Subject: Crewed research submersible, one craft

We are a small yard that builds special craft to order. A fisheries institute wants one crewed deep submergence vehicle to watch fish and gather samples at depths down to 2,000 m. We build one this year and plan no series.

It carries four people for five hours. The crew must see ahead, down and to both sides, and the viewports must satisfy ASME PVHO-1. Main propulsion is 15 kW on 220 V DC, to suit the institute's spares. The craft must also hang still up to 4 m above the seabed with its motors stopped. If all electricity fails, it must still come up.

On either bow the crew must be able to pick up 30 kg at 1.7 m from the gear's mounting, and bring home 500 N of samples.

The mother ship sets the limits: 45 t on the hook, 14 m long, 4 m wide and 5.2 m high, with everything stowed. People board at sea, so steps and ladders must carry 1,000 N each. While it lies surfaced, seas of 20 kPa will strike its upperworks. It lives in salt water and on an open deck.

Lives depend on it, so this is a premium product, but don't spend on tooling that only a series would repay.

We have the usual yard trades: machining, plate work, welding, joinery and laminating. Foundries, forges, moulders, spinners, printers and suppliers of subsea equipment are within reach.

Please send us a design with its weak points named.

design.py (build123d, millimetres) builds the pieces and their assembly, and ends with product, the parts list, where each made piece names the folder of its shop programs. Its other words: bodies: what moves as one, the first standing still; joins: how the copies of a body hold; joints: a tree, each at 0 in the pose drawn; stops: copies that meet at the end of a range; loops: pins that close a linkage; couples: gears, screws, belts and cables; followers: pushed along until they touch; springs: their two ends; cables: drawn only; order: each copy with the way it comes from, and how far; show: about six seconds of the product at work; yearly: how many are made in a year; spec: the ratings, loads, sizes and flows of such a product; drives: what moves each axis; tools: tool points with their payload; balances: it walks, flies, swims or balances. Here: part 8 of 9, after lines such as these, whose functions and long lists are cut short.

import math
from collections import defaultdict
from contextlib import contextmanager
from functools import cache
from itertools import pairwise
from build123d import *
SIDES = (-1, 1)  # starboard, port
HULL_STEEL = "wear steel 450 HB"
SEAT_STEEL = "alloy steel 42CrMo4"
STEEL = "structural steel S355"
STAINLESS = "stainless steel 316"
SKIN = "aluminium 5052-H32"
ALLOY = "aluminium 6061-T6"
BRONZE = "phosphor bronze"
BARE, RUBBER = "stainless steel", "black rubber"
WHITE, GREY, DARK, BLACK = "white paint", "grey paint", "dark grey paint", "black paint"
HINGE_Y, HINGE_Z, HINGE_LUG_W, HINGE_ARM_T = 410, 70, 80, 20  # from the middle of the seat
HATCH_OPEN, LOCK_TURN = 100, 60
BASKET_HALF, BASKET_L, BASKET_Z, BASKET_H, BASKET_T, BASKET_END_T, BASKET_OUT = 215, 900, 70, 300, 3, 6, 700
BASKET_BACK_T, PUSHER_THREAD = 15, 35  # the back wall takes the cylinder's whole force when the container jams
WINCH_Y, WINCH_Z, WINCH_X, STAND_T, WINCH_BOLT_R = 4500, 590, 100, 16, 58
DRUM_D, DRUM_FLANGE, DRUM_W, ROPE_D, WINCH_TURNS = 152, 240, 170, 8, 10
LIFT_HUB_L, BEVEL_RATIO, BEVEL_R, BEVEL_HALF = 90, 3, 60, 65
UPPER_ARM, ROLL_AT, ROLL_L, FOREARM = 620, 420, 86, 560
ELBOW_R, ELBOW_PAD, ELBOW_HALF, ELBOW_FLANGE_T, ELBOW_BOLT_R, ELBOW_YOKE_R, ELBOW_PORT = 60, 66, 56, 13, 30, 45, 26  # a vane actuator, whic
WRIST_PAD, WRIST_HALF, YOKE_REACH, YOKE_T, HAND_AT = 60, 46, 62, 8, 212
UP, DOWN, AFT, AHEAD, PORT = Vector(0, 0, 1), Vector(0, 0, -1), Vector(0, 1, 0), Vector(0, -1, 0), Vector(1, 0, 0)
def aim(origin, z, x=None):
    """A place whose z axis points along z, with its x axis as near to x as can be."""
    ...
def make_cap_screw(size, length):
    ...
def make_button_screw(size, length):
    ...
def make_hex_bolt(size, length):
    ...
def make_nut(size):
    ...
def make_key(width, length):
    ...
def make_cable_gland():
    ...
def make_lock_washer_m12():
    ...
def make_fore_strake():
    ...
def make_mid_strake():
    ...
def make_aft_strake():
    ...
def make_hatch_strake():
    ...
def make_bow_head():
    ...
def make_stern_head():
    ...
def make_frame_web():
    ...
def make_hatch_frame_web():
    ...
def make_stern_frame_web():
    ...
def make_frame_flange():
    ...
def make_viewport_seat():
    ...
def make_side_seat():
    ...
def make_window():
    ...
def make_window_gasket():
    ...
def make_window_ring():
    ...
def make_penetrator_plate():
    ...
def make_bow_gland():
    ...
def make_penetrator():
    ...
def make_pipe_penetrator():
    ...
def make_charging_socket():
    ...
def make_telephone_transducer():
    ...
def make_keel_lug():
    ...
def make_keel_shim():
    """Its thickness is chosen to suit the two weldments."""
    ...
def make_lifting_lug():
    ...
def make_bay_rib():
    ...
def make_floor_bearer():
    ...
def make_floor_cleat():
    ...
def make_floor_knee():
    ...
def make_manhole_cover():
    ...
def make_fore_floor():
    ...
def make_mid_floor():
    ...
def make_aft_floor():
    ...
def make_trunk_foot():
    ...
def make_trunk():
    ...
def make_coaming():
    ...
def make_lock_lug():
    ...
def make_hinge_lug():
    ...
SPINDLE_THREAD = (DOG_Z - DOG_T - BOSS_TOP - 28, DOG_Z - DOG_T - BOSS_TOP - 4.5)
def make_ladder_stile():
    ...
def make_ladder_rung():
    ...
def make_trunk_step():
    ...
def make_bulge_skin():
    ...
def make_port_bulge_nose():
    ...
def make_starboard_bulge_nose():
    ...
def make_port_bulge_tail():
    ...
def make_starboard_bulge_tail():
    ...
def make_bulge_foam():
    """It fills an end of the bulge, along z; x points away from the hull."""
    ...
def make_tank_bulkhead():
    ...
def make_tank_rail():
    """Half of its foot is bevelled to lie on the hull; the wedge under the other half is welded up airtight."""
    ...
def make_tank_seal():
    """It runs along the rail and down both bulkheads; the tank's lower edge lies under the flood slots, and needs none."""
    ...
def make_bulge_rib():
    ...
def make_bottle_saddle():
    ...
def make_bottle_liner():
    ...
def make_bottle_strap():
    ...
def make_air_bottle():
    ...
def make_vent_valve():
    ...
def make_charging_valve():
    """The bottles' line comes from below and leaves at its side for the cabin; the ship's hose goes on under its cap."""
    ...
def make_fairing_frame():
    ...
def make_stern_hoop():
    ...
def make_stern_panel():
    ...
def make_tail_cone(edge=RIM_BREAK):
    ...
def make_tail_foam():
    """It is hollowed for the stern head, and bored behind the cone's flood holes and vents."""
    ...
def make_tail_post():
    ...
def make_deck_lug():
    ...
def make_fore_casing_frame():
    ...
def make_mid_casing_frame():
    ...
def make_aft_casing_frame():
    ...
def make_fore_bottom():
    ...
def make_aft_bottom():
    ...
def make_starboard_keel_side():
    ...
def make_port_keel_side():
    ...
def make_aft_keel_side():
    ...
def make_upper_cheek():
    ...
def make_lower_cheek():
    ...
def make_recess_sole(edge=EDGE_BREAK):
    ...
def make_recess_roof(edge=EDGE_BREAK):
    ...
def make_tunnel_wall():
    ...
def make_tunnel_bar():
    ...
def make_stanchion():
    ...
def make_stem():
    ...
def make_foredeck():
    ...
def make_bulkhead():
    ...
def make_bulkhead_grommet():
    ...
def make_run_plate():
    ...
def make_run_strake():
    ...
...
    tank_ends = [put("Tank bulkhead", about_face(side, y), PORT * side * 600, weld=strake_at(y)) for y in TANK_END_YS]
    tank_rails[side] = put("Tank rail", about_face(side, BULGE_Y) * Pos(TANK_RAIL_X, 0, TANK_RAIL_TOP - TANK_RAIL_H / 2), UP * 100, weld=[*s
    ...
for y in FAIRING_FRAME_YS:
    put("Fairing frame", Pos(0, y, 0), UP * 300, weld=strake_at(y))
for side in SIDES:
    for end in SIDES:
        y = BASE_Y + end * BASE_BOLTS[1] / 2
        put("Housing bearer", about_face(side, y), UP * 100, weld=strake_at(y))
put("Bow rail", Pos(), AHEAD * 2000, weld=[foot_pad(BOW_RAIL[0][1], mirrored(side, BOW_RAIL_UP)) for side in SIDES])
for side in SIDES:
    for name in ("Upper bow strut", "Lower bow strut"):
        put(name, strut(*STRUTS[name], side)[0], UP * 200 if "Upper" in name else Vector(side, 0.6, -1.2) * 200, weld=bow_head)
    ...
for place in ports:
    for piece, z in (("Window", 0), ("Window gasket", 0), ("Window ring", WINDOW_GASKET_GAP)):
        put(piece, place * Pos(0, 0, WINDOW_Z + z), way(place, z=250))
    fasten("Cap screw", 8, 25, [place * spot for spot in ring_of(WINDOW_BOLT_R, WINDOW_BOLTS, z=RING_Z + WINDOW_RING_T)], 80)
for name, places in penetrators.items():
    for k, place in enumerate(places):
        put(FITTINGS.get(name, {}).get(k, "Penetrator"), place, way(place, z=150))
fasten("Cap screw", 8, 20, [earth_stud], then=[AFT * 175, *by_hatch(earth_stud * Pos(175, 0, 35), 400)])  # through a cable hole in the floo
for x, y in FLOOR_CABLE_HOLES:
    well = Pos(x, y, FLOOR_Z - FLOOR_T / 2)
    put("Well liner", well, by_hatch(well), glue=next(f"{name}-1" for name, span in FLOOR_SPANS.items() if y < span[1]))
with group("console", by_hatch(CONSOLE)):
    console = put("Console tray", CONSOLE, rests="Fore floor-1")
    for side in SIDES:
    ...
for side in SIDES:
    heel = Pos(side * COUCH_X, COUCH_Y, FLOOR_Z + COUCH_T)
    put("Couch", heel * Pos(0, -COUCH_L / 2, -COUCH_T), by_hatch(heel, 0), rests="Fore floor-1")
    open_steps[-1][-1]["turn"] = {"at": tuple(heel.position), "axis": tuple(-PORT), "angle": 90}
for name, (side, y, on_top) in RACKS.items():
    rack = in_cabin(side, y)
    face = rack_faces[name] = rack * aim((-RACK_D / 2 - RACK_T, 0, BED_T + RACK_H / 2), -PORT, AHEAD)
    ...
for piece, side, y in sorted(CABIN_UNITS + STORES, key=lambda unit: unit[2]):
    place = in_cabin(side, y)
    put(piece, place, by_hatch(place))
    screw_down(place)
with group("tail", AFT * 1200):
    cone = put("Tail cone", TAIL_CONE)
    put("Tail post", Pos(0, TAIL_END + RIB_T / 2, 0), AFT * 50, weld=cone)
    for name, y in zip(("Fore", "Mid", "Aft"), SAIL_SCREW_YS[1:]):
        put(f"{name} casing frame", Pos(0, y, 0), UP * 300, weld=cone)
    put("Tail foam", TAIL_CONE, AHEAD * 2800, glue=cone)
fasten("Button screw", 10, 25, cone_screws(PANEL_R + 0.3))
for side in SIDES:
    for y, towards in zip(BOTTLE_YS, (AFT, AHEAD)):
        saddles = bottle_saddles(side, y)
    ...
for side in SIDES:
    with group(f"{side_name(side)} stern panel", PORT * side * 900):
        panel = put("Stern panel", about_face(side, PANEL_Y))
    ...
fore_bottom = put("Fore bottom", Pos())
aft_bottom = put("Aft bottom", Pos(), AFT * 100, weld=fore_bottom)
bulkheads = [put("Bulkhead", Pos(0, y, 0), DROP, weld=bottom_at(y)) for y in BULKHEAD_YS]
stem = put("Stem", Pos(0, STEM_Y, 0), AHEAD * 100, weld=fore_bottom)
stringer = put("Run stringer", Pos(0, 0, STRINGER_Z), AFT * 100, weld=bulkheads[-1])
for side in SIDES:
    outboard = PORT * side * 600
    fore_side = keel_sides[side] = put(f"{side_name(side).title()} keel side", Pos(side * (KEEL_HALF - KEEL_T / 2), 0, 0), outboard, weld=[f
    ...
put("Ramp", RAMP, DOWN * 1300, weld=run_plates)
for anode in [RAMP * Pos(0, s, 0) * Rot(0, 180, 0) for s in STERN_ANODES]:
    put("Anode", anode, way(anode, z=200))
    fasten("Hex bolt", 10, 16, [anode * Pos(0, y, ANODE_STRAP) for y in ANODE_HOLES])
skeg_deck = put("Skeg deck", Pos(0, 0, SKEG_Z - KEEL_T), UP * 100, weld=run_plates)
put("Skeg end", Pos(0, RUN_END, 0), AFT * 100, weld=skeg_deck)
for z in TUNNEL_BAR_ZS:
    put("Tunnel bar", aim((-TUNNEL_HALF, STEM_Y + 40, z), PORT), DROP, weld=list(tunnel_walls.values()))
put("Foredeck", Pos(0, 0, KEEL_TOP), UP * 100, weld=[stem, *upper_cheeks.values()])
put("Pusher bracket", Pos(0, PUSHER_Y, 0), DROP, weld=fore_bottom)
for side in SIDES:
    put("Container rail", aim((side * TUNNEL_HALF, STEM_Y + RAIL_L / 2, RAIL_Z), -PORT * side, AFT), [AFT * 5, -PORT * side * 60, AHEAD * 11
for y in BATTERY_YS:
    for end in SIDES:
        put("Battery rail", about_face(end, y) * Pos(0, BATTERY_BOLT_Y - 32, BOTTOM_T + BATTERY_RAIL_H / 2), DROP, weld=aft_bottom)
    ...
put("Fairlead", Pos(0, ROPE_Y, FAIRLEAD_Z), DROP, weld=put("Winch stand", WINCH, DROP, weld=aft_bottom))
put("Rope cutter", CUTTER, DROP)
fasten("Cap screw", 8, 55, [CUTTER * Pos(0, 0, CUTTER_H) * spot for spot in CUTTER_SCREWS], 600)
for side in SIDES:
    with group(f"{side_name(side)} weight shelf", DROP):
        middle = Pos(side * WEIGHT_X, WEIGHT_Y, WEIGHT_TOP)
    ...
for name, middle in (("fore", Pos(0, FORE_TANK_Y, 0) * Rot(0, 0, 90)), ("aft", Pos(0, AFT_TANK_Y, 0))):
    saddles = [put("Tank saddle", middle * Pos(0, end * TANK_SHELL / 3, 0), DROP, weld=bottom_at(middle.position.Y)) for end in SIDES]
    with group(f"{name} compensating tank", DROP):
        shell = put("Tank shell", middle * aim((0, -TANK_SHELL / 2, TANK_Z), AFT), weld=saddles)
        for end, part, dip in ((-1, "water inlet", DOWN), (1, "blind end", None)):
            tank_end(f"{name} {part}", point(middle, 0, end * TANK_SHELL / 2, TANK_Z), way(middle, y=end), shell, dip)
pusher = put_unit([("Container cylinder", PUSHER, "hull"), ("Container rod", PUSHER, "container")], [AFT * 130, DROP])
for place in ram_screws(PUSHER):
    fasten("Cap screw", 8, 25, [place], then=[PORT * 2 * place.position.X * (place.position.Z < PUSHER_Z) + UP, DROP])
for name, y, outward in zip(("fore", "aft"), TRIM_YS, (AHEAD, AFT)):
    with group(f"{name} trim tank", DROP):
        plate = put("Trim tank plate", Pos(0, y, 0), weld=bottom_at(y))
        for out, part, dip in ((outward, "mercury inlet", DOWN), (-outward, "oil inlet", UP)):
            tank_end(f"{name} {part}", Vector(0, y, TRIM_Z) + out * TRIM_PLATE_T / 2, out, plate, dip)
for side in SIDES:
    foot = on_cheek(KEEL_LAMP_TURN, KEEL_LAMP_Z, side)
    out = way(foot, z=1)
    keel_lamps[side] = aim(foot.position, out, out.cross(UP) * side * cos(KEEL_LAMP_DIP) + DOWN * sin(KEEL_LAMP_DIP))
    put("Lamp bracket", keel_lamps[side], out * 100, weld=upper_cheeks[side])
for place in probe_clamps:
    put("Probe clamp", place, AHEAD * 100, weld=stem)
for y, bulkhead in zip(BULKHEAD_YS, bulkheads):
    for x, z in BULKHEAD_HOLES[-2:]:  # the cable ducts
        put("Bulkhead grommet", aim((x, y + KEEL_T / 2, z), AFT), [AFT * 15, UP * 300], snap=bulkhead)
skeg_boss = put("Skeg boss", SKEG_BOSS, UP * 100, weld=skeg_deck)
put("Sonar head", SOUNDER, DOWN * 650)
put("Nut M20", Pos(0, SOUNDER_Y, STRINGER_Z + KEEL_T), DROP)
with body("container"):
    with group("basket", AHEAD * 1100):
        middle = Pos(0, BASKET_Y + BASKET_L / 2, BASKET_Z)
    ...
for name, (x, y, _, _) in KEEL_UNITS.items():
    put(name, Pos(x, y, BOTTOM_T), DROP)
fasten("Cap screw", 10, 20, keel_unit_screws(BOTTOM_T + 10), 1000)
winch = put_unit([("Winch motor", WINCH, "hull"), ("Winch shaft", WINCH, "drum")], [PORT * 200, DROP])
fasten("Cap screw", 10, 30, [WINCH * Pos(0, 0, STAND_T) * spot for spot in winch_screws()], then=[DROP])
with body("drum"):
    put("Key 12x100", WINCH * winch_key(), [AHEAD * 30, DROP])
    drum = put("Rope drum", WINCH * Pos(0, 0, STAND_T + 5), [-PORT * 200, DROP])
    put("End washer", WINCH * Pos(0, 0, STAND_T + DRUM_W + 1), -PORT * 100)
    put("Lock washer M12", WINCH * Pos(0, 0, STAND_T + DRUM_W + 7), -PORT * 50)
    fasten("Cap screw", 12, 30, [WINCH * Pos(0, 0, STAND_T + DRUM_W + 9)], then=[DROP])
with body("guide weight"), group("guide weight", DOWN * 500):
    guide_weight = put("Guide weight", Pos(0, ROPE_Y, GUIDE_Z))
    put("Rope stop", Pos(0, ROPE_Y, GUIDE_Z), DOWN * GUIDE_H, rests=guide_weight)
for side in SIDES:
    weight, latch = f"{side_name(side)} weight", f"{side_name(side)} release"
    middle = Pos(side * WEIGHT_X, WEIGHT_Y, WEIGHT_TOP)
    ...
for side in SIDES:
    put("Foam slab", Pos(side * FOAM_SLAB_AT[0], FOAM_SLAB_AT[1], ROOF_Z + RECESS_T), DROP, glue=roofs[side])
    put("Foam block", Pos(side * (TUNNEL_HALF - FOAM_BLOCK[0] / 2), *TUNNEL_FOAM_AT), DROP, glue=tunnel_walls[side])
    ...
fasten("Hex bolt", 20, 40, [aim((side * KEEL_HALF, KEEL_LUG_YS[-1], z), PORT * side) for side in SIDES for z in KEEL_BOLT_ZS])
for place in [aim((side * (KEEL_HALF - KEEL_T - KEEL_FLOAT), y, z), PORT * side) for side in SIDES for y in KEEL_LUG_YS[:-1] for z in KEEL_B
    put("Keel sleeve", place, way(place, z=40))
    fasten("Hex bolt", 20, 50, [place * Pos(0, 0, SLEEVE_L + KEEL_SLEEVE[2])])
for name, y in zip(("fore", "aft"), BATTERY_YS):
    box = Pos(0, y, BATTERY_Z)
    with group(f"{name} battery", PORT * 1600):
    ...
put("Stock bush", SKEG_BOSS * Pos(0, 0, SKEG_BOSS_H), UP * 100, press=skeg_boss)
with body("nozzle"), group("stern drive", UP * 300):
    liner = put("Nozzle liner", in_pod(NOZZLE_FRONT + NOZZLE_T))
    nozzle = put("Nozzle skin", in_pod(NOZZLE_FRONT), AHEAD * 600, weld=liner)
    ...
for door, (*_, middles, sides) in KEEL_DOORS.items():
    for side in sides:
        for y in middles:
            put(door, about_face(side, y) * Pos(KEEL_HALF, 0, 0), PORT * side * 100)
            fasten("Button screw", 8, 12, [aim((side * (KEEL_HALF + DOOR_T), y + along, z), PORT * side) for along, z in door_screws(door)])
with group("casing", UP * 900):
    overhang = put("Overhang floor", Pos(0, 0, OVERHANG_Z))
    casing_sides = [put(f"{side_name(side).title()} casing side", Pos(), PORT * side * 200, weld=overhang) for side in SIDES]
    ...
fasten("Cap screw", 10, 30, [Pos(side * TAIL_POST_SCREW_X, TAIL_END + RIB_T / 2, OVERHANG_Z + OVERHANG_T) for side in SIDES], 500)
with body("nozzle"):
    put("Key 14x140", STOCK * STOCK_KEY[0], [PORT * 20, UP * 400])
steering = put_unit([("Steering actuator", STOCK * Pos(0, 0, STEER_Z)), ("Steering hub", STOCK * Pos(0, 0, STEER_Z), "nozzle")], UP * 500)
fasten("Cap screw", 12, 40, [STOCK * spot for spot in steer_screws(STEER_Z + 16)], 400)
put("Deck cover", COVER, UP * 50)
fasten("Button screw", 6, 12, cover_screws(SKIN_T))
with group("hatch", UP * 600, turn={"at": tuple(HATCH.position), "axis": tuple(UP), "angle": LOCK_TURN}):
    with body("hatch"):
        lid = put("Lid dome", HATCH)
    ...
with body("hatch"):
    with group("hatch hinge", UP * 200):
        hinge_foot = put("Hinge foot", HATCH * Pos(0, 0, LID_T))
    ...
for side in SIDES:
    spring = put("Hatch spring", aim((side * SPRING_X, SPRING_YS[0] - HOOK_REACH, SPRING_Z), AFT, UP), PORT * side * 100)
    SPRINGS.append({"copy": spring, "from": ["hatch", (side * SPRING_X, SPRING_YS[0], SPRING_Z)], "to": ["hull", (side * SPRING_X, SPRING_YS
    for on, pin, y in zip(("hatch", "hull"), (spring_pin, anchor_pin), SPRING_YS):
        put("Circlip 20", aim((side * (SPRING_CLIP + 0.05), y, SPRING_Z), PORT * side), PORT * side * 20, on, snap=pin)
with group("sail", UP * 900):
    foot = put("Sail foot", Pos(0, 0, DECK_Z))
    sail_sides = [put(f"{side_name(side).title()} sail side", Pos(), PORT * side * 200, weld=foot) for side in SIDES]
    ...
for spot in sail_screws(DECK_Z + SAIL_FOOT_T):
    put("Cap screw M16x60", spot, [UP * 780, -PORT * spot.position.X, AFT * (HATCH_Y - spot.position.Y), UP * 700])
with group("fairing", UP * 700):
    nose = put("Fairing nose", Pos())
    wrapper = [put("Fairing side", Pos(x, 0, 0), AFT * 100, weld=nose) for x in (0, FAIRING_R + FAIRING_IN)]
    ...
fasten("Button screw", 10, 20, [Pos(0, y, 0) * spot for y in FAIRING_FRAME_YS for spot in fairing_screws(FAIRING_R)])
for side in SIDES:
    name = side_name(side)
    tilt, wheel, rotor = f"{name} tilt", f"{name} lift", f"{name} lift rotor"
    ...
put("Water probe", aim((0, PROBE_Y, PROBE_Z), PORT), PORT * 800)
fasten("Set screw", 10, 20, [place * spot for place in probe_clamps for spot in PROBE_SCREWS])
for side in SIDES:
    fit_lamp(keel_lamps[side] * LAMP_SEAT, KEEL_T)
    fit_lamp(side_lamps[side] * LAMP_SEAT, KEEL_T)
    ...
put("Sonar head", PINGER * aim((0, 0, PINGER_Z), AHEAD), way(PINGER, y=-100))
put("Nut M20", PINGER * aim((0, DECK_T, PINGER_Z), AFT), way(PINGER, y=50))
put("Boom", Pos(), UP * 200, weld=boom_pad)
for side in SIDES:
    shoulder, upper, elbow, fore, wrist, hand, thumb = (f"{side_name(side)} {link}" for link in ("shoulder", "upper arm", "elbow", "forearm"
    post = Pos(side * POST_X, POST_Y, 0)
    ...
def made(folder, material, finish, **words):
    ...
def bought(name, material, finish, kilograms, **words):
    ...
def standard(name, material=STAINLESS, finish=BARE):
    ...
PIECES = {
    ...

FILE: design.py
    "Air bottle": bought("forged air bottle 50 L, 400 bar, with solenoid blow valve 27 V and two line ports", SEAT_STEEL, GREY, 110),
    "Bottle liner": bought("rubber liner 30 x 8 for a 267 mm pipe clamp", "rubber EPDM", RUBBER, 0.25),
    "Bottle strap": bought("pipe saddle clamp 280 mm, 30 x 4", STAINLESS, BARE, 0.5),
    "Tank seal": bought("rubber strip 20 x 6, EPDM 50, cut to length, spliced and punched", "rubber EPDM", RUBBER, 0.9),
    "Bulge skin": made("bulge_skin", SKIN, WHITE),
    "Pinger bracket": made("pinger_bracket", SKIN, WHITE),
    "Starboard bulge nose": made("starboard_bulge_nose", SKIN, WHITE),
    "Starboard bulge tail": made("starboard_bulge_tail", SKIN, WHITE),
    "Bulge foam": bought("syntactic foam for 2500 m, 450 kg/m3, cast to shape", "foam", "#d8c070 plastic", 113.5),
    "Button screw M10x20": standard("ISO7380 M10x20"),
    "Vent valve": bought("solenoid ballast vent valve DN20, 27 V, M25 x 1.5", STAINLESS, WHITE, 1.6, threads=[thread(True, 25, (0, 0, 0), (0, 0, -10))]),
    "Charging valve": bought("air charging valve 420 bar with capped coupling and side outlet, M25 x 1.5", STAINLESS, BARE, 0.5, threads=[thread(True, 25, (0, 0, 0), (0, 0, -10))]),

    "Port bulge nose": made("port_bulge_nose", SKIN, WHITE),
    "Port bulge tail": made("port_bulge_tail", SKIN, WHITE),
    "Stern panel": made("stern_panel", SKIN, WHITE),
    "Aft guard": made("aft_guard", SKIN, WHITE),
    "Aft strut": made("aft_strut", SKIN, WHITE),
    "Step pad": made("step_pad", SKIN, WHITE),
    "Step": made("step", SKIN, WHITE),
    "Handhold": made("handhold", SKIN, WHITE),
    "Fore bottom": made("fore_bottom", STEEL, WHITE),
    "Aft bottom": made("aft_bottom", STEEL, WHITE),
    "Bulkhead": made("bulkhead", STEEL, DARK),
    "Stem": made("stem", STEEL, WHITE),
    "Run stringer": made("run_stringer", STEEL, WHITE),
    "Starboard keel side": made("starboard_keel_side", STEEL, WHITE),
    "Aft keel side": made("aft_keel_side", STEEL, WHITE),
    "Tunnel wall": made("tunnel_wall", STEEL, BLACK),
    "Lower cheek": made("lower_cheek", STEEL, WHITE),
    "Recess sole": made("recess_sole", STEEL, WHITE),
    "Stanchion": made("stanchion", STEEL, WHITE),
    "Recess roof": made("recess_roof", STEEL, GREY),
    "Upper cheek": made("upper_cheek", STEEL, WHITE),
    "Anode": bought("zinc hull anode 14 kg on a steel strap", "zinc", "zinc steel", 14),
    "Hex bolt M10x16": standard("ISO4017 M10x16"),
    "Run plate": made("run_plate", STEEL, WHITE),
    "Run strake": made("run_strake", STEEL, WHITE),
    "Port keel side": made("port_keel_side", STEEL, WHITE),
    "Ramp": made("ramp", STEEL, WHITE),
    "Skeg deck": made("skeg_deck", STEEL, WHITE),
    "Skeg end": made("skeg_end", STEEL, WHITE),
    "Tunnel bar": made("tunnel_bar", STEEL, GREY),
    "Foredeck": made("foredeck", STEEL, WHITE),
    "Pusher bracket": made("pusher_bracket", STEEL, BLACK),
    "Container rail": made("container_rail", STAINLESS, BARE),
    "Battery rail": made("battery_rail", STEEL, GREY),
    "Battery bearer": made("battery_bearer", STEEL, GREY),
    "Winch stand": made("winch_stand", STEEL, GREY),
    "Fairlead": made("fairlead", STAINLESS, BARE),
    "Rope cutter": bought("subsea hydraulic wire-rope cutter, piston 60, cuts 10 mm at 200 bar over the sea, 420 bar at most", STAINLESS, BARE, 4.5),
    "Cap screw M8x55": standard("ISO4762 M8x55"),
    "Weight shelf": made("weight_shelf", STEEL, DARK),
    "Weight guide": made("weight_guide", STAINLESS, BARE),
    "Weight hanger": made("weight_hanger", STEEL, DARK),
    "Tank saddle": made("tank_saddle", STEEL, GREY),
    "Tank shell": made("tank_shell", HULL_STEEL, GREY),
    "Tank head": made("tank_head", STEEL, GREY),
    "Tank boss": made("tank_boss", STEEL, GREY),
    "Dip tube": made("dip_tube", STAINLESS, BARE),
    "Tank plug": made("tank_plug", STEEL, GREY),
    "Container cylinder": bought("subsea hydraulic cylinder 40/25 x 700, front flange, 140 bar, with position sensor", STAINLESS, BARE, 5.2),
    "Container rod": bought("subsea hydraulic cylinder 40/25 x 700, front flange, 140 bar, with position sensor", STAINLESS, "chrome", 3.1, threads=[thread(True, 16, (0, 0, PUSHER_REACH), (0, 0, PUSHER_REACH + PUSHER_THREAD))]),
    "Trim tank plate": made("trim_tank_plate", STEEL, BLACK),
    "Probe clamp": made("probe_clamp", STEEL, BLACK),
    "Bulkhead grommet": bought("rubber grommet for a 100 mm hole in 8 mm plate", "rubber NBR", RUBBER, 0.03),
    "Skeg boss": made("skeg_boss", STEEL, WHITE),
    "Basket": made("basket", STAINLESS, BARE),
    "Basket back": made("basket_back", STAINLESS, BARE),
    "Basket grille": made("basket_grille", STAINLESS, BARE),
    "Grille frame": made("grille_frame", STAINLESS, WHITE),
    "Runner": made("runner", "acetal (POM)", "black plastic"),
    "Nut M16": standard("ISO4032 M16"),
    "Hydraulic power unit": bought("oil-compensated hydraulic power unit 220 V 4 kW, 140 bar, 14 L/min, with filter and bladder", STAINLESS, GREY, 140),
    "Valve pack": bought("oil-filled valve pack, 24 proportional valves 27 V with pilot checks", ALLOY, GREY, 85),
    "Seawater pump": bought("seawater plunger pump 220 V 3 kW, 250 bar, 6 L/min, with check and relief valves, two 27 V flood and selector valves and a flow meter", STAINLESS, BARE, 110),
    "Standby pump": bought("oil-compensated standby pump 27 V 250 W, 140 bar, 0.7 L/min, with check valve", STAINLESS, GREY, 16),
    "Cap screw M10x20": standard("ISO4762 M10x20"),
    "Winch motor": bought("subsea hydraulic winch motor with brake and turn counter, 300 N m", STAINLESS, GREY, 17, threads=tapped_holes(10, 20, winch_screws())),
    "Winch shaft": bought("subsea hydraulic winch motor with brake and turn counter, 300 N m", STAINLESS, BARE, 3.4, threads=tapped_holes(12, 30, [Pos(0, 0, STAND_T + DRUM_W)])),
    "Cap screw M10x30": standard("ISO4762 M10x30"),
    "Key 12x100": standard("parallel key DIN6885 A 12 x 8 x 100"),
    "Rope drum": made("rope_drum", ALLOY, GREY),
    "End washer": made("end_washer", STAINLESS, BARE),
    "Lock washer M12": bought("wedge-locking washer pair M12, stainless", STAINLESS, BARE, 0.003),
    "Cap screw M12x30": standard("ISO4762 M12x30"),
    "Guide weight": made("guide_weight", STEEL, DARK),
    "Rope stop": bought("swaged end stop for 8 mm wire rope, 36 kN", STAINLESS, BARE, 0.13),
    "Drop weight": made("drop_weight", "mild steel S235", BLACK),
    "Weight eye": made("weight_eye", STEEL, BLACK),
    "Release cylinder": bought("subsea hydraulic cylinder 40/25 x 45, front flange, with shuttle and dump valve, 420 bar", STAINLESS, BARE, 2.3),
    "Release rod": bought("subsea hydraulic cylinder 40/25 x 45, front flange, with shuttle and dump valve, 420 bar", STAINLESS, "chrome", 0.6),
    "Foam block": bought("syntactic foam for 2500 m, 450 kg/m3, block 220 x 320 x 490", "foam", "#d8c070 plastic", 15.5),
    "Foam slab": bought("syntactic foam for 2500 m, 450 kg/m3, slab 380 x 1280 x 120", "foam", "#d8c070 plastic", 26.3),
    "Cap screw M8x30": standard("ISO4762 M8x30"),
    "Hex bolt M20x40": standard("ISO4017 M20x40"),
    "Keel sleeve": made("keel_sleeve", STAINLESS, BARE),
    "Hex bolt M20x50": standard("ISO4017 M20x50"),
    "Battery tray": made("battery_tray", STAINLESS, BARE),
    "Battery end": made("battery_end", STAINLESS, BARE),
    "Battery rim": made("battery_rim", STAINLESS, BARE),
    "Cell row": bought("row of 8 lead-acid traction cells, 16 V 800 Ah, M10 poles", "PP", "black plastic", 360, threads=tapped_holes(10, 18, pole_tops())),
    "Battery fuse": bought("oil-proof bolted fuse link 250 A, 250 V DC", "copper", "nickel", 0.9),
    "Battery gasket": made("battery_gasket", "rubber NBR", RUBBER),
    "Battery spacer": made("battery_spacer", STAINLESS, BARE),
    "Battery lid": made("battery_lid", STAINLESS, BARE),
    "Battery bladder": bought("flat oil compensator 12 L with gas relief valve, M25 x 1.5", "rubber NBR", RUBBER, 5, threads=[thread(True, 25, (0, 0, 0), (0, 0, -10))]),
    "Hex bolt M12x30": standard("ISO4017 M12x30"),
    "Stock bush": made("stock_bush", BRONZE, "bronze"),
    "Nozzle liner": made("nozzle_liner", STAINLESS, WHITE),
    "Nozzle skin": made("nozzle_skin", STAINLESS, WHITE),
    "Stock": made("stock", STAINLESS, WHITE),
    "Pintle": made("pintle", STAINLESS, WHITE),
    "Pod tail": made("pod_tail", STAINLESS, WHITE),
    "Pod strut": made("pod_strut", STAINLESS, WHITE),
    "Cable conduit": made("cable_conduit", STAINLESS, WHITE),
    "Taper bearing cup": bought("tapered roller bearing 30211 J2/Q", "bearing steel 100Cr6", "ground steel", 0.231),
    "Propeller shaft": made("propeller_shaft", STAINLESS, BARE, threads=[thread(True, 55, (0, 0, SHAFT_THREAD[0]), (0, 0, SHAFT_THREAD[1]))]),
    "Taper bearing cone": bought("tapered roller bearing 30211 J2/Q", "bearing steel 100Cr6", "ground steel", 0.469),
    "Lock nut": bought("self-locking bearing nut KMK 11, M55 x 2", "steel", "ground steel", 0.22, threads=tapped_holes(55, 14, [Pos(0, 0, 14)])),
    "Key 14x56": standard("parallel key DIN6885 A 14 x 9 x 56"),
    "Seal cover": made("seal_cover", STAINLESS, WHITE),
    "Shaft seal": bought("rotary shaft seal 55 x 72 x 8, type A, nbr", "rubber NBR", RUBBER, 0.03),
    "O-ring 96x2": standard("ORING 96x2", "rubber NBR", RUBBER),
    "Gearbox case": bought("planetary gearbox 5:1, 400 N m, hollow shafts", "steel", GREY, 15),
    "Gearbox carrier": bought("planetary gearbox 5:1, 400 N m, hollow shafts", "steel", "ground steel", 5),
    "Gearbox sun": bought("planetary gearbox 5:1, 400 N m, hollow shafts", "steel", "ground steel", 0.6),
    "Cap screw M8x130": standard("ISO4762 M8x130"),
    "O-ring 213x4": standard("ORING 213x4", "rubber NBR", RUBBER),
    "Motor housing": made("motor_housing", STAINLESS, WHITE),
    "Button screw M8x25": standard("ISO7380 M8x25"),
    "Main stator": bought("frameless oil-cooled motor 220 V 15 kW, 1850 rpm, 220 mm, with thermal protector", "electrical steel M270-35A", "copper", 21),
    "Rotor shaft": made("rotor_shaft", "steel C45", "steel"),
    "Main rotor": bought("frameless oil-cooled motor 220 V 15 kW, 1850 rpm, 220 mm, with thermal protector", "electrical steel M270-35A", "blackened steel", 13),
    "Rotor bearing outer": bought("BEARING 6205", "bearing steel 100Cr6", "ground steel", 0.08),
    "Rotor bearing inner": bought("BEARING 6205", "bearing steel 100Cr6", "ground steel", 0.05),
    "Key 8x32": standard("parallel key DIN6885 A 8 x 7 x 32"),
    "Pod nose": made("pod_nose", STAINLESS, WHITE),
    "Tachometer": bought("bearingless inductive ring tachometer, 0.5 mm air gap, oil proof", ALLOY, "black plastic", 0.12),
    "Pod bladder": bought("spring-loaded oil compensator 0.3 L, M25 x 1.5", STAINLESS, WHITE, 0.7, threads=[thread(True, 25, (0, 0, 0), (0, 0, -25))]),
    "Key 14x110": standard("parallel key DIN6885 A 14 x 9 x 110"),
    "Main propeller": made("main_propeller", BRONZE, "#4a4032 paint"),
    "Propeller cap": made("propeller_cap", STAINLESS, GREY),
    "Lock washer M16": bought("wedge-locking washer pair M16, stainless", STAINLESS, BARE, 0.007),
    "Cap screw M16x60": standard("ISO4762 M16x60"),
    "Valve door": made("valve_door", STEEL, WHITE),
    "Button screw M8x12": standard("ISO7380 M8x12"),
    "Battery door": made("battery_door", STEEL, WHITE),
    "Release door": made("release_door", STEEL, WHITE),
    "Overhang floor": made("overhang_floor", SKIN, WHITE),
    "Starboard casing side": made("starboard_casing_side", SKIN, WHITE),
    "Port casing side": made("port_casing_side", SKIN, WHITE),
    "Stock boss": made("stock_boss", ALLOY, GREY),
    "Cable bracket": made("cable_bracket", SKIN, WHITE),
    "Deck": made("deck", SKIN, WHITE),
    "Spring anchor": made("spring_anchor", SKIN, WHITE),
    "Spring pin": made("spring_pin", STAINLESS, BARE),
    "Cap screw M10x25": standard("ISO4762 M10x25"),
    "Key 14x140": standard("parallel key DIN6885 A 14 x 9 x 140"),
    "Steering actuator": bought("subsea hydraulic vane actuator 1500 N m, 180 degrees, with stops and potentiometer", STAINLESS, GREY, 17),
    "Steering hub": bought("subsea hydraulic vane actuator 1500 N m, 180 degrees, with stops and potentiometer", STAINLESS, BARE, 8),
    "Cap screw M12x40": standard("ISO4762 M12x40"),
    "Deck cover": made("deck_cover", SKIN, WHITE),
    "Button screw M6x12": standard("ISO7380 M6x12"),
    "Lid dome": made("lid_dome", SEAT_STEEL, WHITE),
    "Valve boss": made("valve_boss", STAINLESS, BARE),
    "Equalising valve": bought("hatch equalising valve DN10, worked from both sides, M25 x 1.5 with O-ring face seal, 250 bar", STAINLESS, BARE, 0.6, threads=[thread(True, 25, (0, 0, 0), (0, 0, -22))]),
    "Spindle boss": made("spindle_boss", STAINLESS, BARE),
    "Lid seal": bought("face lip seal 586 x 10 x 8, NBR 70, for outside pressure", "rubber NBR", RUBBER, 0.1),
    "Hatch spindle": made("hatch_spindle", STAINLESS, BARE, threads=[thread(True, 20, *[(0, 0, z) for z in SPINDLE_THREAD])]),
    "Spindle sleeve": made("spindle_sleeve", BRONZE, "bronze"),
    "Hatch handle": made("hatch_handle", STAINLESS, BARE),
    "O-ring 25x3": standard("ORING 25x3", "rubber NBR", RUBBER),
    "Locking wheel": made("locking_wheel", STAINLESS, BARE),
    "Set screw M8x25": standard("ISO4026 M8x25"),
    "Nut M20": standard("ISO4032 M20"),
    "Hinge foot": made("hinge_foot", STAINLESS, BARE),
    "Hinge arm": made("hinge_arm", STAINLESS, BARE),
    "Hinge pin": made("hinge_pin", STAINLESS, BARE),
    "Catch barrel": bought("spring-loaded indexing plunger M20, pin 12 x 12, with knob", STAINLESS, BARE, 0.09, threads=[thread(True, 20, (0, 0, 0), (0, 0, -HINGE_ARM_T))]),
    "Catch plunger": bought("spring-loaded indexing plunger M20, pin 12 x 12, with knob", STAINLESS, BARE, 0.16),
    "Circlip 20": standard("spiral retaining ring for a 20 mm shaft, stainless", "stainless spring steel 301"),
    "Hatch spring": made("hatch_spring", "stainless steel 304", BARE),
    "Sail foot": made("sail_foot", SKIN, WHITE),
    "Sail collar": made("sail_collar", SKIN, WHITE),
    "Sail rib": made("sail_rib", SKIN, WHITE),
    "Hatch rib": made("hatch_rib", SKIN, WHITE),
    "Fore sail frame": made("fore_sail_frame", SKIN, WHITE),
    "Aft sail frame": made("aft_sail_frame", SKIN, WHITE),
    "Starboard sail side": made("starboard_sail_side", SKIN, WHITE),
    "Port sail side": made("port_sail_side", SKIN, WHITE),
    "Sail top": made("sail_top", SKIN, WHITE),
    "Rail post": made("rail_post", SKIN, WHITE),
    "Port top rail": made("port_top_rail", SKIN, GREY),
    "Starboard top rail": made("starboard_top_rail", SKIN, GREY),
    "Mast rod": made("mast_rod", SKIN, BLACK),
    "Mast ring": made("mast_ring", SKIN, BLACK),
    "Beacon": bought("radio and flashing marker beacon, 27 V, 250 bar, M20 stud", ALLOY, BLACK, 16, threads=[thread(True, 20, (0, 0, 0), (0, 0, -32))]),
    "Windscreen": made("windscreen", "acrylic", "#33373a plastic"),
    "Washer": standard("ISO7089 M5"),
    "Button screw M5x12": standard("ISO7380 M5x12"),
    "Fairing nose": made("fairing_nose", SKIN, WHITE),
    "Fairing side": made("fairing_side", SKIN, WHITE),
    "Fairing end": made("fairing_end", SKIN, WHITE),
    "Brow plate": made("brow_plate", SKIN, DARK),
    "Sonar shelf": made("sonar_shelf", SKIN, GREY),
    "Sonar drum": made("sonar_drum", SKIN, WHITE),
    "Scanner shelf": made("scanner_shelf", SKIN, GREY),
    "Fairing crown": made("fairing_crown", SKIN, WHITE),
    "Fairing foam": bought("syntactic foam for 2500 m, 450 kg/m3, cast to shape", "foam", "#d8c070 plastic", 215),
    "Sonar head": bought("sonar transducer with preamplifier, 27 V, 250 bar, M20 stud", "rubber CR", RUBBER, 14, threads=[thread(True, 20, (0, 0, 0), (0, 0, -32))]),
    "Sonar dome": made("sonar_dome", "ASA", "#55595e plastic"),
    "Sonar window": made("sonar_window", "ABS", "black plastic"),
    "Starboard lamp pod": made("starboard_lamp_pod", "PA12", WHITE),
    "Pod insert": bought("INSERT M5x10", "brass C360", "brass", 0.0007),
    "Pod lamp": bought("sealed-beam deep-sea lamp 27 V 150 W, 140 mm", "glass", "#303438 plastic", 0.9),
    "Lamp bezel": made("lamp_bezel", SKIN, WHITE),
    "Button screw M5x16": standard("ISO7380 M5x16"),
    "Port lamp pod": made("port_lamp_pod", "PA12", WHITE),
    "Spot lamp": bought("deep-sea spot lamp 27 V 100 W on a swivel foot, M10", ALLOY, DARK, 1.8, threads=tapped_holes(10, 18, [Pos()])),
    "Housing base": made("housing_base", STEEL, DARK),
    "Ram lug": made("ram_lug", STAINLESS, WHITE),
    "Pivot bush": made("pivot_bush", BRONZE, "bronze"),
    "Compensator drum": made("compensator_drum", STEEL, DARK),
    "Motor drum": made("motor_drum", STEEL, DARK),
    "Sleeve post": made("sleeve_post", STEEL, DARK),
    "Outrigger sleeve": made("outrigger_sleeve", STEEL, DARK),
    "Outrigger bush": made("outrigger_bush", BRONZE, "bronze"),
    "Lift pod": made("lift_pod", STAINLESS, WHITE),
    "Lift gusset": made("lift_gusset", STAINLESS, WHITE),
    "Lift ring": made("lift_ring", STAINLESS, WHITE),
    "Outrigger": made("outrigger", STAINLESS, GREY),
    "Bevel gearbox": bought("subsea right-angle bevel gearbox 3:1, 120 N m, oil-compensated, with face seals", STAINLESS, GREY, 7.5, threads=tapped_holes(6, 12, bevel_screws(-BEVEL_HALF))),
    "Bevel pinion": bought("subsea right-angle bevel gearbox 3:1, 120 N m, oil-compensated, with face seals", "steel", "ground steel", 0.3),
    "Bevel wheel": bought("subsea right-angle bevel gearbox 3:1, 120 N m, oil-compensated, with face seals", STAINLESS, BARE, 2.2, threads=tapped_holes(12, 26, [aim((0, 0, BEVEL_END), DOWN)])),
    "Cap screw M6x30": standard("ISO4762 M6x30"),
    "Pod knob": made("pod_knob", "acetal (POM)", "white plastic"),
    "Lift shaft": made("lift_shaft", STAINLESS, BARE),
    "Key 8x63": standard("parallel key DIN6885 A 8 x 7 x 63"),
    "Lift propeller": made("lift_propeller", BRONZE, "#4a4032 paint"),
    "Tilt lever": made("tilt_lever", STAINLESS, BARE),
    "Dowel 12x24": standard("ISO2338 12x24"),
    "Tilt cylinder": bought("subsea hydraulic cylinder 40/20 x 120, fork ends, 140 bar, with position sensor", STAINLESS, GREY, 1.4),
    "Tilt rod": bought("subsea hydraulic cylinder 40/20 x 120, fork ends, 140 bar, with position sensor", STAINLESS, "chrome", 0.9),
    "Fork pin": made("fork_pin", STAINLESS, BARE),
    "Motor stand": made("motor_stand", STEEL, GREY),
    "Lift motor": bought("oil-filled motor 220 V 3 kW, 950 rpm, hexagon socket 19, with tachometer and thermal protector", STAINLESS, GREY, 21, threads=tapped_holes(8, 16, motor_screws(0))),
    "Lift rotor": bought("oil-filled motor 220 V 3 kW, 950 rpm, hexagon socket 19, with tachometer and thermal protector", "electrical steel M270-35A", "ground steel", 5.5),
    "Oil compensator": bought("spring-loaded oil compensator 30 L, 0.5 bar, with level sensor and reversing tilt pump 27 V 270 W", STAINLESS, GREY, 45),  # half of that reaches the outrigger, which asks 127 W at its rated torque and full speed
    "Housing cap": made("housing_cap", STEEL, DARK),
    "Hex bolt M16x40": standard("ISO4017 M16x40"),
    "Water probe": bought("probe for 11 seawater quantities, 27 V, in one pressure housing with the lamps' junction box", STAINLESS, BLACK, 70),
    "Set screw M10x20": standard("ISO4026 M10x20"),
    "Reflector": made("reflector", SKIN, WHITE, inside=GREY),
    "Lamp": bought("deep-sea quartz lamp 220 V 1 kW in a glass globe, M20 stud", "glass", "#c8ccd0 plastic", 1.6, threads=[thread(True, 20, (0, 0, 0), (0, 0, -35))]),
    "Lamp cowl": made("lamp_cowl", ALLOY, WHITE),
    "Flash unit": bought("deep-sea flash capacitor unit 400 J, M20 stud", ALLOY, DARK, 6, threads=[thread(True, 20, (0, 0, 0), (0, 0, -30))]),
    "Camera": bought("deep-sea camera in a pressure housing, 27 V", ALLOY, GREY, 9, threads=tapped_holes(8, 16, [spot * Rot(180, 0, 0) for spot in camera_screws()])),
    "Boom": made("boom", STEEL, DARK),
    "Arm post": made("arm_post", STAINLESS, WHITE),
    "Shoulder blade": made("shoulder_blade", STAINLESS, WHITE),
    "Yaw actuator": bought("subsea hydraulic vane actuator 700 N m, 270 degrees, with potentiometer", STAINLESS, BLACK, 5.5),
    "Yaw rotor": bought("subsea hydraulic vane actuator 700 N m, 270 degrees, with potentiometer", STAINLESS, BARE, 2.2),
    "Dowel 16x60": standard("ISO2338 16x60"),
    "Arm foot": made("arm_foot", BRONZE, "bronze"),
    "Upper arm tube": made("upper_arm_tube", STAINLESS, WHITE),
    "Fork plate": made("fork_plate", STAINLESS, WHITE),
    "Link flange": made("link_flange", STAINLESS, WHITE),
    "Link pin": made("link_pin", STAINLESS, BARE),
    "Roll actuator": bought("subsea hydraulic vane actuator 600 N m, 180 degrees, flange output, with potentiometer", STAINLESS, WHITE, 3.8, threads=tapped_holes(8, 12, [spot * Rot(180, 0, 0) for spot in link_screws()])),
    "Roll rotor": bought("subsea hydraulic vane actuator 600 N m, 180 degrees, flange output, with potentiometer", STAINLESS, BARE, 1.9, threads=tapped_holes(8, 12, link_screws(ROLL_L))),
    "Cap screw M8x20": standard("ISO4762 M8x20"),
    "Arm cylinder": bought("subsea hydraulic cylinder 40/20 x 141, fork ends, 140 bar, with position sensor", STAINLESS, WHITE, 1.9),
    "Arm rod": bought("subsea hydraulic cylinder 40/20 x 141, fork ends, 140 bar, with position sensor", STAINLESS, "chrome", 1.0),
    "Elbow cheek": made("elbow_cheek", STAINLESS, DARK),
    "Elbow actuator": bought("subsea hydraulic vane actuator 800 N m, 270 degrees, two flanges, ported through its rotor, with potentiometer", STAINLESS, BLACK, 4.6, threads=tapped_holes(8, 12, elbow_screws(ELBOW_PAD))),
    "Elbow rotor": bought("subsea hydraulic vane actuator 800 N m, 270 degrees, two flanges, ported through its rotor, with potentiometer", STAINLESS, BARE, 3.2, threads=tapped_holes(8, ELBOW_FLANGE_T, elbow_holes(ELBOW_HALF))),
    "Forearm tube": made("forearm_tube", STAINLESS, WHITE),
    "Wrist actuator": bought("subsea hydraulic vane actuator 320 N m, 210 degrees, two flanges, with potentiometer", STAINLESS, BLACK, 3.2, threads=tapped_holes(8, 12, pad_screws())),
    "Wrist rotor": bought("subsea hydraulic vane actuator 320 N m, 210 degrees, two flanges, with potentiometer", STAINLESS, BARE, 1.5, threads=tapped_holes(6, 9, yoke_screws(WRIST_HALF))),
    "Wrist yoke": made("wrist_yoke", STAINLESS, DARK),
    "Hand motor": bought("subsea hydraulic orbital motor 80 N m, flange output, with resolver and rotary union", STAINLESS, WHITE, 2.6, threads=tapped_holes(6, 10, [spot * Rot(180, 0, 0) for spot in small_screws()])),
    "Hand rotor": bought("subsea hydraulic orbital motor 80 N m, flange output, with resolver and rotary union", STAINLESS, BARE, 1.1, threads=tapped_holes(6, 10, small_screws(HAND_MOTOR_L))),
    "Button screw M6x16": standard("ISO7380 M6x16"),
    "Dowel 6x16": standard("ISO2338 6x16"),
    "Hand flange": made("hand_flange", STAINLESS, WHITE),
    "Palm": made("palm", STAINLESS, WHITE),
    "Thumb lug": made("thumb_lug", STAINLESS, WHITE),
    "Thumb tine": made("thumb_tine", STAINLESS, WHITE),
    "Jaw pin": made("jaw_pin", BRONZE, "bronze"),  # it runs without a bush in the hand's stainless eyes
    "Circlip 12": standard("spiral retaining ring for a 12 mm shaft, stainless", "stainless spring steel 301"),
    "Jaw cylinder": bought("subsea hydraulic cylinder 20/12 x 36, fork ends, 140 bar, with position sensor", STAINLESS, WHITE, 0.6),
    "Jaw rod": bought("subsea hydraulic cylinder 20/12 x 36, fork ends, 140 bar, with position sensor", STAINLESS, "chrome", 0.25),
}

def both(**moves):
    return {f"{side_name(side)} {name}": value for name, value in moves.items() for side in SIDES}


OVER_CONTAINER = {"starboard yaw": 143, "starboard pitch": -5, "starboard roll": 5, "starboard elbow": -100, "starboard wrist": 47, "starboard hand": 0}
SHOW = [
    {"move": {"main propeller": 720, "steering": 45, **both(lift=720, tilt=30, yaw=75)}, "seconds": 0.9},
    {"move": {"main propeller": 1440, "steering": -45, "winch": 180, **both(lift=1440, tilt=0, yaw=130, wrist=-55)}, "seconds": 0.9},
    {"move": {"steering": 0, "container": BASKET_OUT, **both(lift=2160, pitch=5, elbow=20, hand=90, jaw=-45)}, "seconds": 0.8},
    {"move": both(jaw=0), "light": True, "seconds": 0.4},
    {"move": OVER_CONTAINER, "seconds": 1.1},
    {"move": {"starboard pitch": 10, "starboard roll": 17, "starboard elbow": -120}, "seconds": 0.6},
    {"move": {"starboard jaw": -25, "winch": 0}, "seconds": 0.3},
    {"move": {**OVER_CONTAINER, "hatch lock": LOCK_TURN}, "seconds": 0.5},
    {"move": {"container": 0, "hatch": HATCH_OPEN}, "seconds": 0.9},
]

if __name__ == "__main__":
    assembly = Compound(children=[
        *[place * make_fore_strake() for place in PLACES["Fore strake"]],  # Fore strake
        *[place * make_frame_web() for place in PLACES["Frame web"]],  # Frame web
        *[place * make_hatch_frame_web() for place in PLACES["Hatch frame web"]],  # Hatch frame web
        *[place * make_stern_frame_web() for place in PLACES["Stern frame web"]],  # Stern frame web
        *[place * make_frame_flange() for place in PLACES["Frame flange"]],  # Frame flange
        *[place * make_mid_strake() for place in PLACES["Mid strake"]],  # Mid strake
        *[place * make_aft_strake() for place in PLACES["Aft strake"]],  # Aft strake
        *[place * make_hatch_strake() for place in PLACES["Hatch strake"]],  # Hatch strake
        *[place * make_floor_bearer() for place in PLACES["Floor bearer"]],  # Floor bearer
        *[place * make_floor_cleat() for place in PLACES["Floor cleat"]],  # Floor cleat
        *[place * make_floor_knee() for place in PLACES["Floor knee"]],  # Floor knee
        *[place * make_fore_floor() for place in PLACES["Fore floor"]],  # Fore floor
        *[place * make_button_screw(8, 20) for place in PLACES["Button screw M8x20"]],  # Button screw M8x20
        *[place * make_mid_floor() for place in PLACES["Mid floor"]],  # Mid floor
        *[place * make_aft_floor() for place in PLACES["Aft floor"]],  # Aft floor
        *[place * make_manhole_cover() for place in PLACES["Manhole cover"]],  # Manhole cover
        *[place * make_bow_head() for place in PLACES["Bow head"]],  # Bow head
        *[place * make_stern_head() for place in PLACES["Stern head"]],  # Stern head
        *[place * make_viewport_seat() for place in PLACES["Viewport seat"]],  # Viewport seat
        *[place * make_side_seat() for place in PLACES["Side seat"]],  # Side seat
        *[place * make_penetrator_plate() for place in PLACES["Penetrator plate"]],  # Penetrator plate
        *[place * make_bow_gland() for place in PLACES["Bow gland"]],  # Bow gland
        *[place * make_keel_lug() for place in PLACES["Keel lug"]],  # Keel lug
        *[place * make_keel_shim() for place in PLACES["Keel shim"]],  # Keel shim
        *[place * make_lifting_lug() for place in PLACES["Lifting lug"]],  # Lifting lug
        *[place * make_bay_rib() for place in PLACES["Bay rib"]],  # Bay rib
        *[place * make_trunk_foot() for place in PLACES["Trunk foot"]],  # Trunk foot
        *[place * make_trunk() for place in PLACES["Trunk"]],  # Trunk
        *[place * make_coaming() for place in PLACES["Coaming"]],  # Coaming
        *[place * make_lock_lug() for place in PLACES["Lock lug"]],  # Lock lug
        *[place * make_hinge_lug() for place in PLACES["Hinge lug"]],  # Hinge lug
        *[place * make_ladder_stile() for place in PLACES["Ladder stile"]],  # Ladder stile
        *[place * make_ladder_rung() for place in PLACES["Ladder rung"]],  # Ladder rung
        *[place * make_trunk_step() for place in PLACES["Trunk step"]],  # Trunk step
        *[place * make_bulge_rib() for place in PLACES["Bulge rib"]],  # Bulge rib
        *[place * make_tank_bulkhead() for place in PLACES["Tank bulkhead"]],  # Tank bulkhead
        *[place * make_tank_rail() for place in PLACES["Tank rail"]],  # Tank rail
        *[place * make_bottle_saddle() for place in PLACES["Bottle saddle"]],  # Bottle saddle
        *[place * make_stern_hoop() for place in PLACES["Stern hoop"]],  # Stern hoop
        *[place * make_deck_lug() for place in PLACES["Deck lug"]],  # Deck lug
        *[place * make_fairing_frame() for place in PLACES["Fairing frame"]],  # Fairing frame
        *[place * make_housing_bearer() for place in PLACES["Housing bearer"]],  # Housing bearer
        *[place * make_foot_pad() for place in PLACES["Foot pad"]],  # Foot pad
        *[place * make_bow_rail() for place in PLACES["Bow rail"]],  # Bow rail
        *[place * make_upper_bow_strut() for place in PLACES["Upper bow strut"]],  # Upper bow strut
        *[place * make_lower_bow_strut() for place in PLACES["Lower bow strut"]],  # Lower bow strut
        *[place * make_lamp_bracket() for place in PLACES["Lamp bracket"]],  # Lamp bracket
        *[place * make_cluster_plate() for place in PLACES["Cluster plate"]],  # Cluster plate
        *[place * make_window() for place in PLACES["Window"]],  # Window
        *[place * make_window_gasket() for place in PLACES["Window gasket"]],  # Window gasket
        *[place * make_window_ring() for place in PLACES["Window ring"]],  # Window ring
        *[place * make_cap_screw(8, 25) for place in PLACES["Cap screw M8x25"]],  # Cap screw M8x25
        *[place * make_penetrator() for place in PLACES["Penetrator"]],  # Penetrator
        *[place * make_pipe_penetrator() for place in PLACES["Pipe penetrator"]],  # Pipe penetrator
        *[place * make_charging_socket() for place in PLACES["Charging socket"]],  # Charging socket
        *[place * make_telephone_transducer() for place in PLACES["Telephone transducer"]],  # Telephone transducer
        *[place * make_well_liner() for place in PLACES["Well liner"]],  # Well liner
        *[place * make_console_tray() for place in PLACES["Console tray"]],  # Console tray
        *[place * make_console_end() for place in PLACES["Console end"]],  # Console end
        *[place * make_cable_gland() for place in PLACES["Cable gland"]],  # Cable gland
        *[place * make_console_face() for place in PLACES["Console face"]],  # Console face
        *[place * make_stop_button() for place in PLACES["Stop button"]],  # Stop button
        *[place * make_joystick() for place in PLACES["Joystick"]],  # Joystick
        *[place * make_rotary_switch() for place in PLACES["Rotary switch"]],  # Rotary switch
        *[place * make_panel_nut() for place in PLACES["Panel nut"]],  # Panel nut
        *[place * make_cap_screw(4, 12) for place in PLACES["Cap screw M4x12"]],  # Cap screw M4x12
        *[place * make_couch() for place in PLACES["Couch"]],  # Couch
        *[place * make_rack_foot() for place in PLACES["Rack foot"]],  # Rack foot
        *[place * make_rack_side() for place in PLACES["Rack side"]],  # Rack side
        *[place * make_rack_rail() for place in PLACES["Rack rail"]],  # Rack rail
        *[place * make_rack_top() for place in PLACES["Rack top"]],  # Rack top
        *[place * make_driver_panel() for place in PLACES["Driver panel"]],  # Driver panel
        *[place * make_standoff() for place in PLACES["Standoff"]],  # Standoff
        *[place * make_valve_driver_board() for place in PLACES["Valve driver board"]],  # Valve driver board
        *[place * make_cap_screw(3, 6) for place in PLACES["Cap screw M3x6"]],  # Cap screw M3x6
        *[place * make_cap_screw(5, 16) for place in PLACES["Cap screw M5x16"]],  # Cap screw M5x16
        *[place * make_recorder() for place in PLACES["Recorder"]],  # Recorder
        *[place * make_cap_screw(6, 12) for place in PLACES["Cap screw M6x12"]],  # Cap screw M6x12
        *[place * make_cap_screw(6, 16) for place in PLACES["Cap screw M6x16"]],  # Cap screw M6x16
        *[place * make_ballast_panel() for place in PLACES["Ballast panel"]],  # Ballast panel
        *[place * make_depth_gauge() for place in PLACES["Depth gauge"]],  # Depth gauge
        *[place * make_air_gauge() for place in PLACES["Air gauge"]],  # Air gauge
        *[place * make_blow_valve() for place in PLACES["Blow valve"]],  # Blow valve
        *[place * make_cabin_lamp() for place in PLACES["Cabin lamp"]],  # Cabin lamp
        *[place * make_panel_meter() for place in PLACES["Panel meter"]],  # Panel meter
        *[place * make_sonar_display() for place in PLACES["Sonar display"]],  # Sonar display
        *[place * make_switch_panel() for place in PLACES["Switch panel"]],  # Switch panel
        *[place * make_fuse_holder() for place in PLACES["Fuse holder"]],  # Fuse holder
        *[place * make_contactor() for place in PLACES["Contactor"]],  # Contactor
        *[place * make_telephone() for place in PLACES["Telephone"]],  # Telephone
        *[place * make_crew_seat() for place in PLACES["Crew seat"]],  # Crew seat
        *[place * make_main_controller() for place in PLACES["Main controller"]],  # Main controller
        *[place * make_converter() for place in PLACES["Converter"]],  # Converter
        *[place * make_lift_controller() for place in PLACES["Lift controller"]],  # Lift controller
        *[place * make_pump_starter() for place in PLACES["Pump starter"]],  # Pump starter
        *[place * make_gyrocompass() for place in PLACES["Gyrocompass"]],  # Gyrocompass
        *[place * make_cabin_battery() for place in PLACES["Cabin battery"]],  # Cabin battery
        *[place * make_hand_pump() for place in PLACES["Hand pump"]],  # Hand pump
        *[place * make_scrubber() for place in PLACES["Scrubber"]],  # Scrubber
        *[place * make_oxygen_bottles() for place in PLACES["Oxygen bottles"]],  # Oxygen bottles
        *[place * make_extinguisher() for place in PLACES["Extinguisher"]],  # Extinguisher
        *[place * make_tail_cone() for place in PLACES["Tail cone"]],  # Tail cone
        *[place * make_tail_post() for place in PLACES["Tail post"]],  # Tail post
        *[place * make_fore_casing_frame() for place in PLACES["Fore casing frame"]],  # Fore casing frame
        *[place * make_mid_casing_frame() for place in PLACES["Mid casing frame"]],  # Mid casing frame
        *[place * make_aft_casing_frame() for place in PLACES["Aft casing frame"]],  # Aft casing frame
        *[place * make_tail_foam() for place in PLACES["Tail foam"]],  # Tail foam
        *[place * make_button_screw(10, 25) for place in PLACES["Button screw M10x25"]],  # Button screw M10x25
        *[place * make_air_bottle() for place in PLACES["Air bottle"]],  # Air bottle
        *[place * make_bottle_liner() for place in PLACES["Bottle liner"]],  # Bottle liner
        *[place * make_bottle_strap() for place in PLACES["Bottle strap"]],  # Bottle strap
        *[place * make_tank_seal() for place in PLACES["Tank seal"]],  # Tank seal
        *[place * make_bulge_skin() for place in PLACES["Bulge skin"]],  # Bulge skin
        *[place * make_pinger_bracket() for place in PLACES["Pinger bracket"]],  # Pinger bracket
        *[place * make_starboard_bulge_nose() for place in PLACES["Starboard bulge nose"]],  # Starboard bulge nose
        *[place * make_starboard_bulge_tail() for place in PLACES["Starboard bulge tail"]],  # Starboard bulge tail
        *[place * make_bulge_foam() for place in PLACES["Bulge foam"]],  # Bulge foam
        *[place * make_button_screw(10, 20) for place in PLACES["Button screw M10x20"]],  # Button screw M10x20
        *[place * make_vent_valve() for place in PLACES["Vent valve"]],  # Vent valve
        *[place * make_charging_valve() for place in PLACES["Charging valve"]],  # Charging valve
        *[place * make_port_bulge_nose() for place in PLACES["Port bulge nose"]],  # Port bulge nose
        *[place * make_port_bulge_tail() for place in PLACES["Port bulge tail"]],  # Port bulge tail
        *[place * make_stern_panel() for place in PLACES["Stern panel"]],  # Stern panel
        *[place * make_aft_guard() for place in PLACES["Aft guard"]],  # Aft guard
        *[place * make_aft_strut() for place in PLACES["Aft strut"]],  # Aft strut
        *[place * make_step_pad() for place in PLACES["Step pad"]],  # Step pad
        *[place * make_step() for place in PLACES["Step"]],  # Step
        *[place * make_handhold() for place in PLACES["Handhold"]],  # Handhold
        *[place * make_fore_bottom() for place in PLACES["Fore bottom"]],  # Fore bottom
        *[place * make_aft_bottom() for place in PLACES["Aft bottom"]],  # Aft bottom
        *[place * make_bulkhead() for place in PLACES["Bulkhead"]],  # Bulkhead
        *[place * make_stem() for place in PLACES["Stem"]],  # Stem
        *[place * make_run_stringer() for place in PLACES["Run stringer"]],  # Run stringer
        *[place * make_starboard_keel_side() for place in PLACES["Starboard keel side"]],  # Starboard keel side
        *[place * make_aft_keel_side() for place in PLACES["Aft keel side"]],  # Aft keel side
        *[place * make_tunnel_wall() for place in PLACES["Tunnel wall"]],  # Tunnel wall
        *[place * make_lower_cheek() for place in PLACES["Lower cheek"]],  # Lower cheek
        *[place * make_recess_sole() for place in PLACES["Recess sole"]],  # Recess sole
        *[place * make_stanchion() for place in PLACES["Stanchion"]],  # Stanchion
        *[place * make_recess_roof() for place in PLACES["Recess roof"]],  # Recess roof
        *[place * make_upper_cheek() for place in PLACES["Upper cheek"]],  # Upper cheek
        *[place * make_anode() for place in PLACES["Anode"]],  # Anode
        *[place * make_hex_bolt(10, 16) for place in PLACES["Hex bolt M10x16"]],  # Hex bolt M10x16
        *[place * make_run_plate() for place in PLACES["Run plate"]],  # Run plate
        *[place * make_run_strake() for place in PLACES["Run strake"]],  # Run strake
        *[place * make_port_keel_side() for place in PLACES["Port keel side"]],  # Port keel side
        *[place * make_ramp() for place in PLACES["Ramp"]],  # Ramp
        *[place * make_skeg_deck() for place in PLACES["Skeg deck"]],  # Skeg deck
        *[place * make_skeg_end() for place in PLACES["Skeg end"]],  # Skeg end
        *[place * make_tunnel_bar() for place in PLACES["Tunnel bar"]],  # Tunnel bar
        *[place * make_foredeck() for place in PLACES["Foredeck"]],  # Foredeck
        *[place * make_pusher_bracket() for place in PLACES["Pusher bracket"]],  # Pusher bracket
        *[place * make_container_rail() for place in PLACES["Container rail"]],  # Container rail
        *[place * make_battery_rail() for place in PLACES["Battery rail"]],  # Battery rail
        *[place * make_battery_bearer() for place in PLACES["Battery bearer"]],  # Battery bearer
        *[place * make_winch_stand() for place in PLACES["Winch stand"]],  # Winch stand
        *[place * make_fairlead() for place in PLACES["Fairlead"]],  # Fairlead
        *[place * make_rope_cutter() for place in PLACES["Rope cutter"]],  # Rope cutter
        *[place * make_cap_screw(8, 55) for place in PLACES["Cap screw M8x55"]],  # Cap screw M8x55
        *[place * make_weight_shelf() for place in PLACES["Weight shelf"]],  # Weight shelf
        *[place * make_weight_guide() for place in PLACES["Weight guide"]],  # Weight guide
        *[place * make_weight_hanger() for place in PLACES["Weight hanger"]],  # Weight hanger
        *[place * make_tank_saddle() for place in PLACES["Tank saddle"]],  # Tank saddle
        *[place * make_tank_shell() for place in PLACES["Tank shell"]],  # Tank shell
        *[place * make_tank_head() for place in PLACES["Tank head"]],  # Tank head
        *[place * make_tank_boss() for place in PLACES["Tank boss"]],  # Tank boss
        *[place * make_dip_tube() for place in PLACES["Dip tube"]],  # Dip tube
        *[place * make_tank_plug() for place in PLACES["Tank plug"]],  # Tank plug
        *[place * make_container_cylinder() for place in PLACES["Container cylinder"]],  # Container cylinder
        *[place * make_container_rod() for place in PLACES["Container rod"]],  # Container rod
        *[place * make_trim_tank_plate() for place in PLACES["Trim tank plate"]],  # Trim tank plate
        *[place * make_probe_clamp() for place in PLACES["Probe clamp"]],  # Probe clamp
        *[place * make_bulkhead_grommet() for place in PLACES["Bulkhead grommet"]],  # Bulkhead grommet
        *[place * make_skeg_boss() for place in PLACES["Skeg boss"]],  # Skeg boss
        *[place * make_basket() for place in PLACES["Basket"]],  # Basket
        *[place * make_basket_back() for place in PLACES["Basket back"]],  # Basket back
        *[place * make_basket_grille() for place in PLACES["Basket grille"]],  # Basket grille
        *[place * make_grille_frame() for place in PLACES["Grille frame"]],  # Grille frame
        *[place * make_runner() for place in PLACES["Runner"]],  # Runner
        *[place * make_nut(16) for place in PLACES["Nut M16"]],  # Nut M16
        *[place * make_hydraulic_power_unit() for place in PLACES["Hydraulic power unit"]],  # Hydraulic power unit
        *[place * make_valve_pack() for place in PLACES["Valve pack"]],  # Valve pack
        *[place * make_seawater_pump() for place in PLACES["Seawater pump"]],  # Seawater pump
        *[place * make_standby_pump() for place in PLACES["Standby pump"]],  # Standby pump
        *[place * make_cap_screw(10, 20) for place in PLACES["Cap screw M10x20"]],  # Cap screw M10x20
        *[place * make_winch_motor() for place in PLACES["Winch motor"]],  # Winch motor
        *[place * make_winch_shaft() for place in PLACES["Winch shaft"]],  # Winch shaft
        *[place * make_cap_screw(10, 30) for place in PLACES["Cap screw M10x30"]],  # Cap screw M10x30
        *[place * make_key(12, 100) for place in PLACES["Key 12x100"]],  # Key 12x100
        *[place * make_rope_drum() for place in PLACES["Rope drum"]],  # Rope drum
        *[place * make_end_washer() for place in PLACES["End washer"]],  # End washer
        *[place * make_lock_washer_m12() for place in PLACES["Lock washer M12"]],  # Lock washer M12
        *[place * make_cap_screw(12, 30) for place in PLACES["Cap screw M12x30"]],  # Cap screw M12x30
        *[place * make_guide_weight() for place in PLACES["Guide weight"]],  # Guide weight
        *[place * make_rope_stop() for place in PLACES["Rope stop"]],  # Rope stop
        *[place * make_drop_weight() for place in PLACES["Drop weight"]],  # Drop weight
        *[place * make_weight_eye() for place in PLACES["Weight eye"]],  # Weight eye
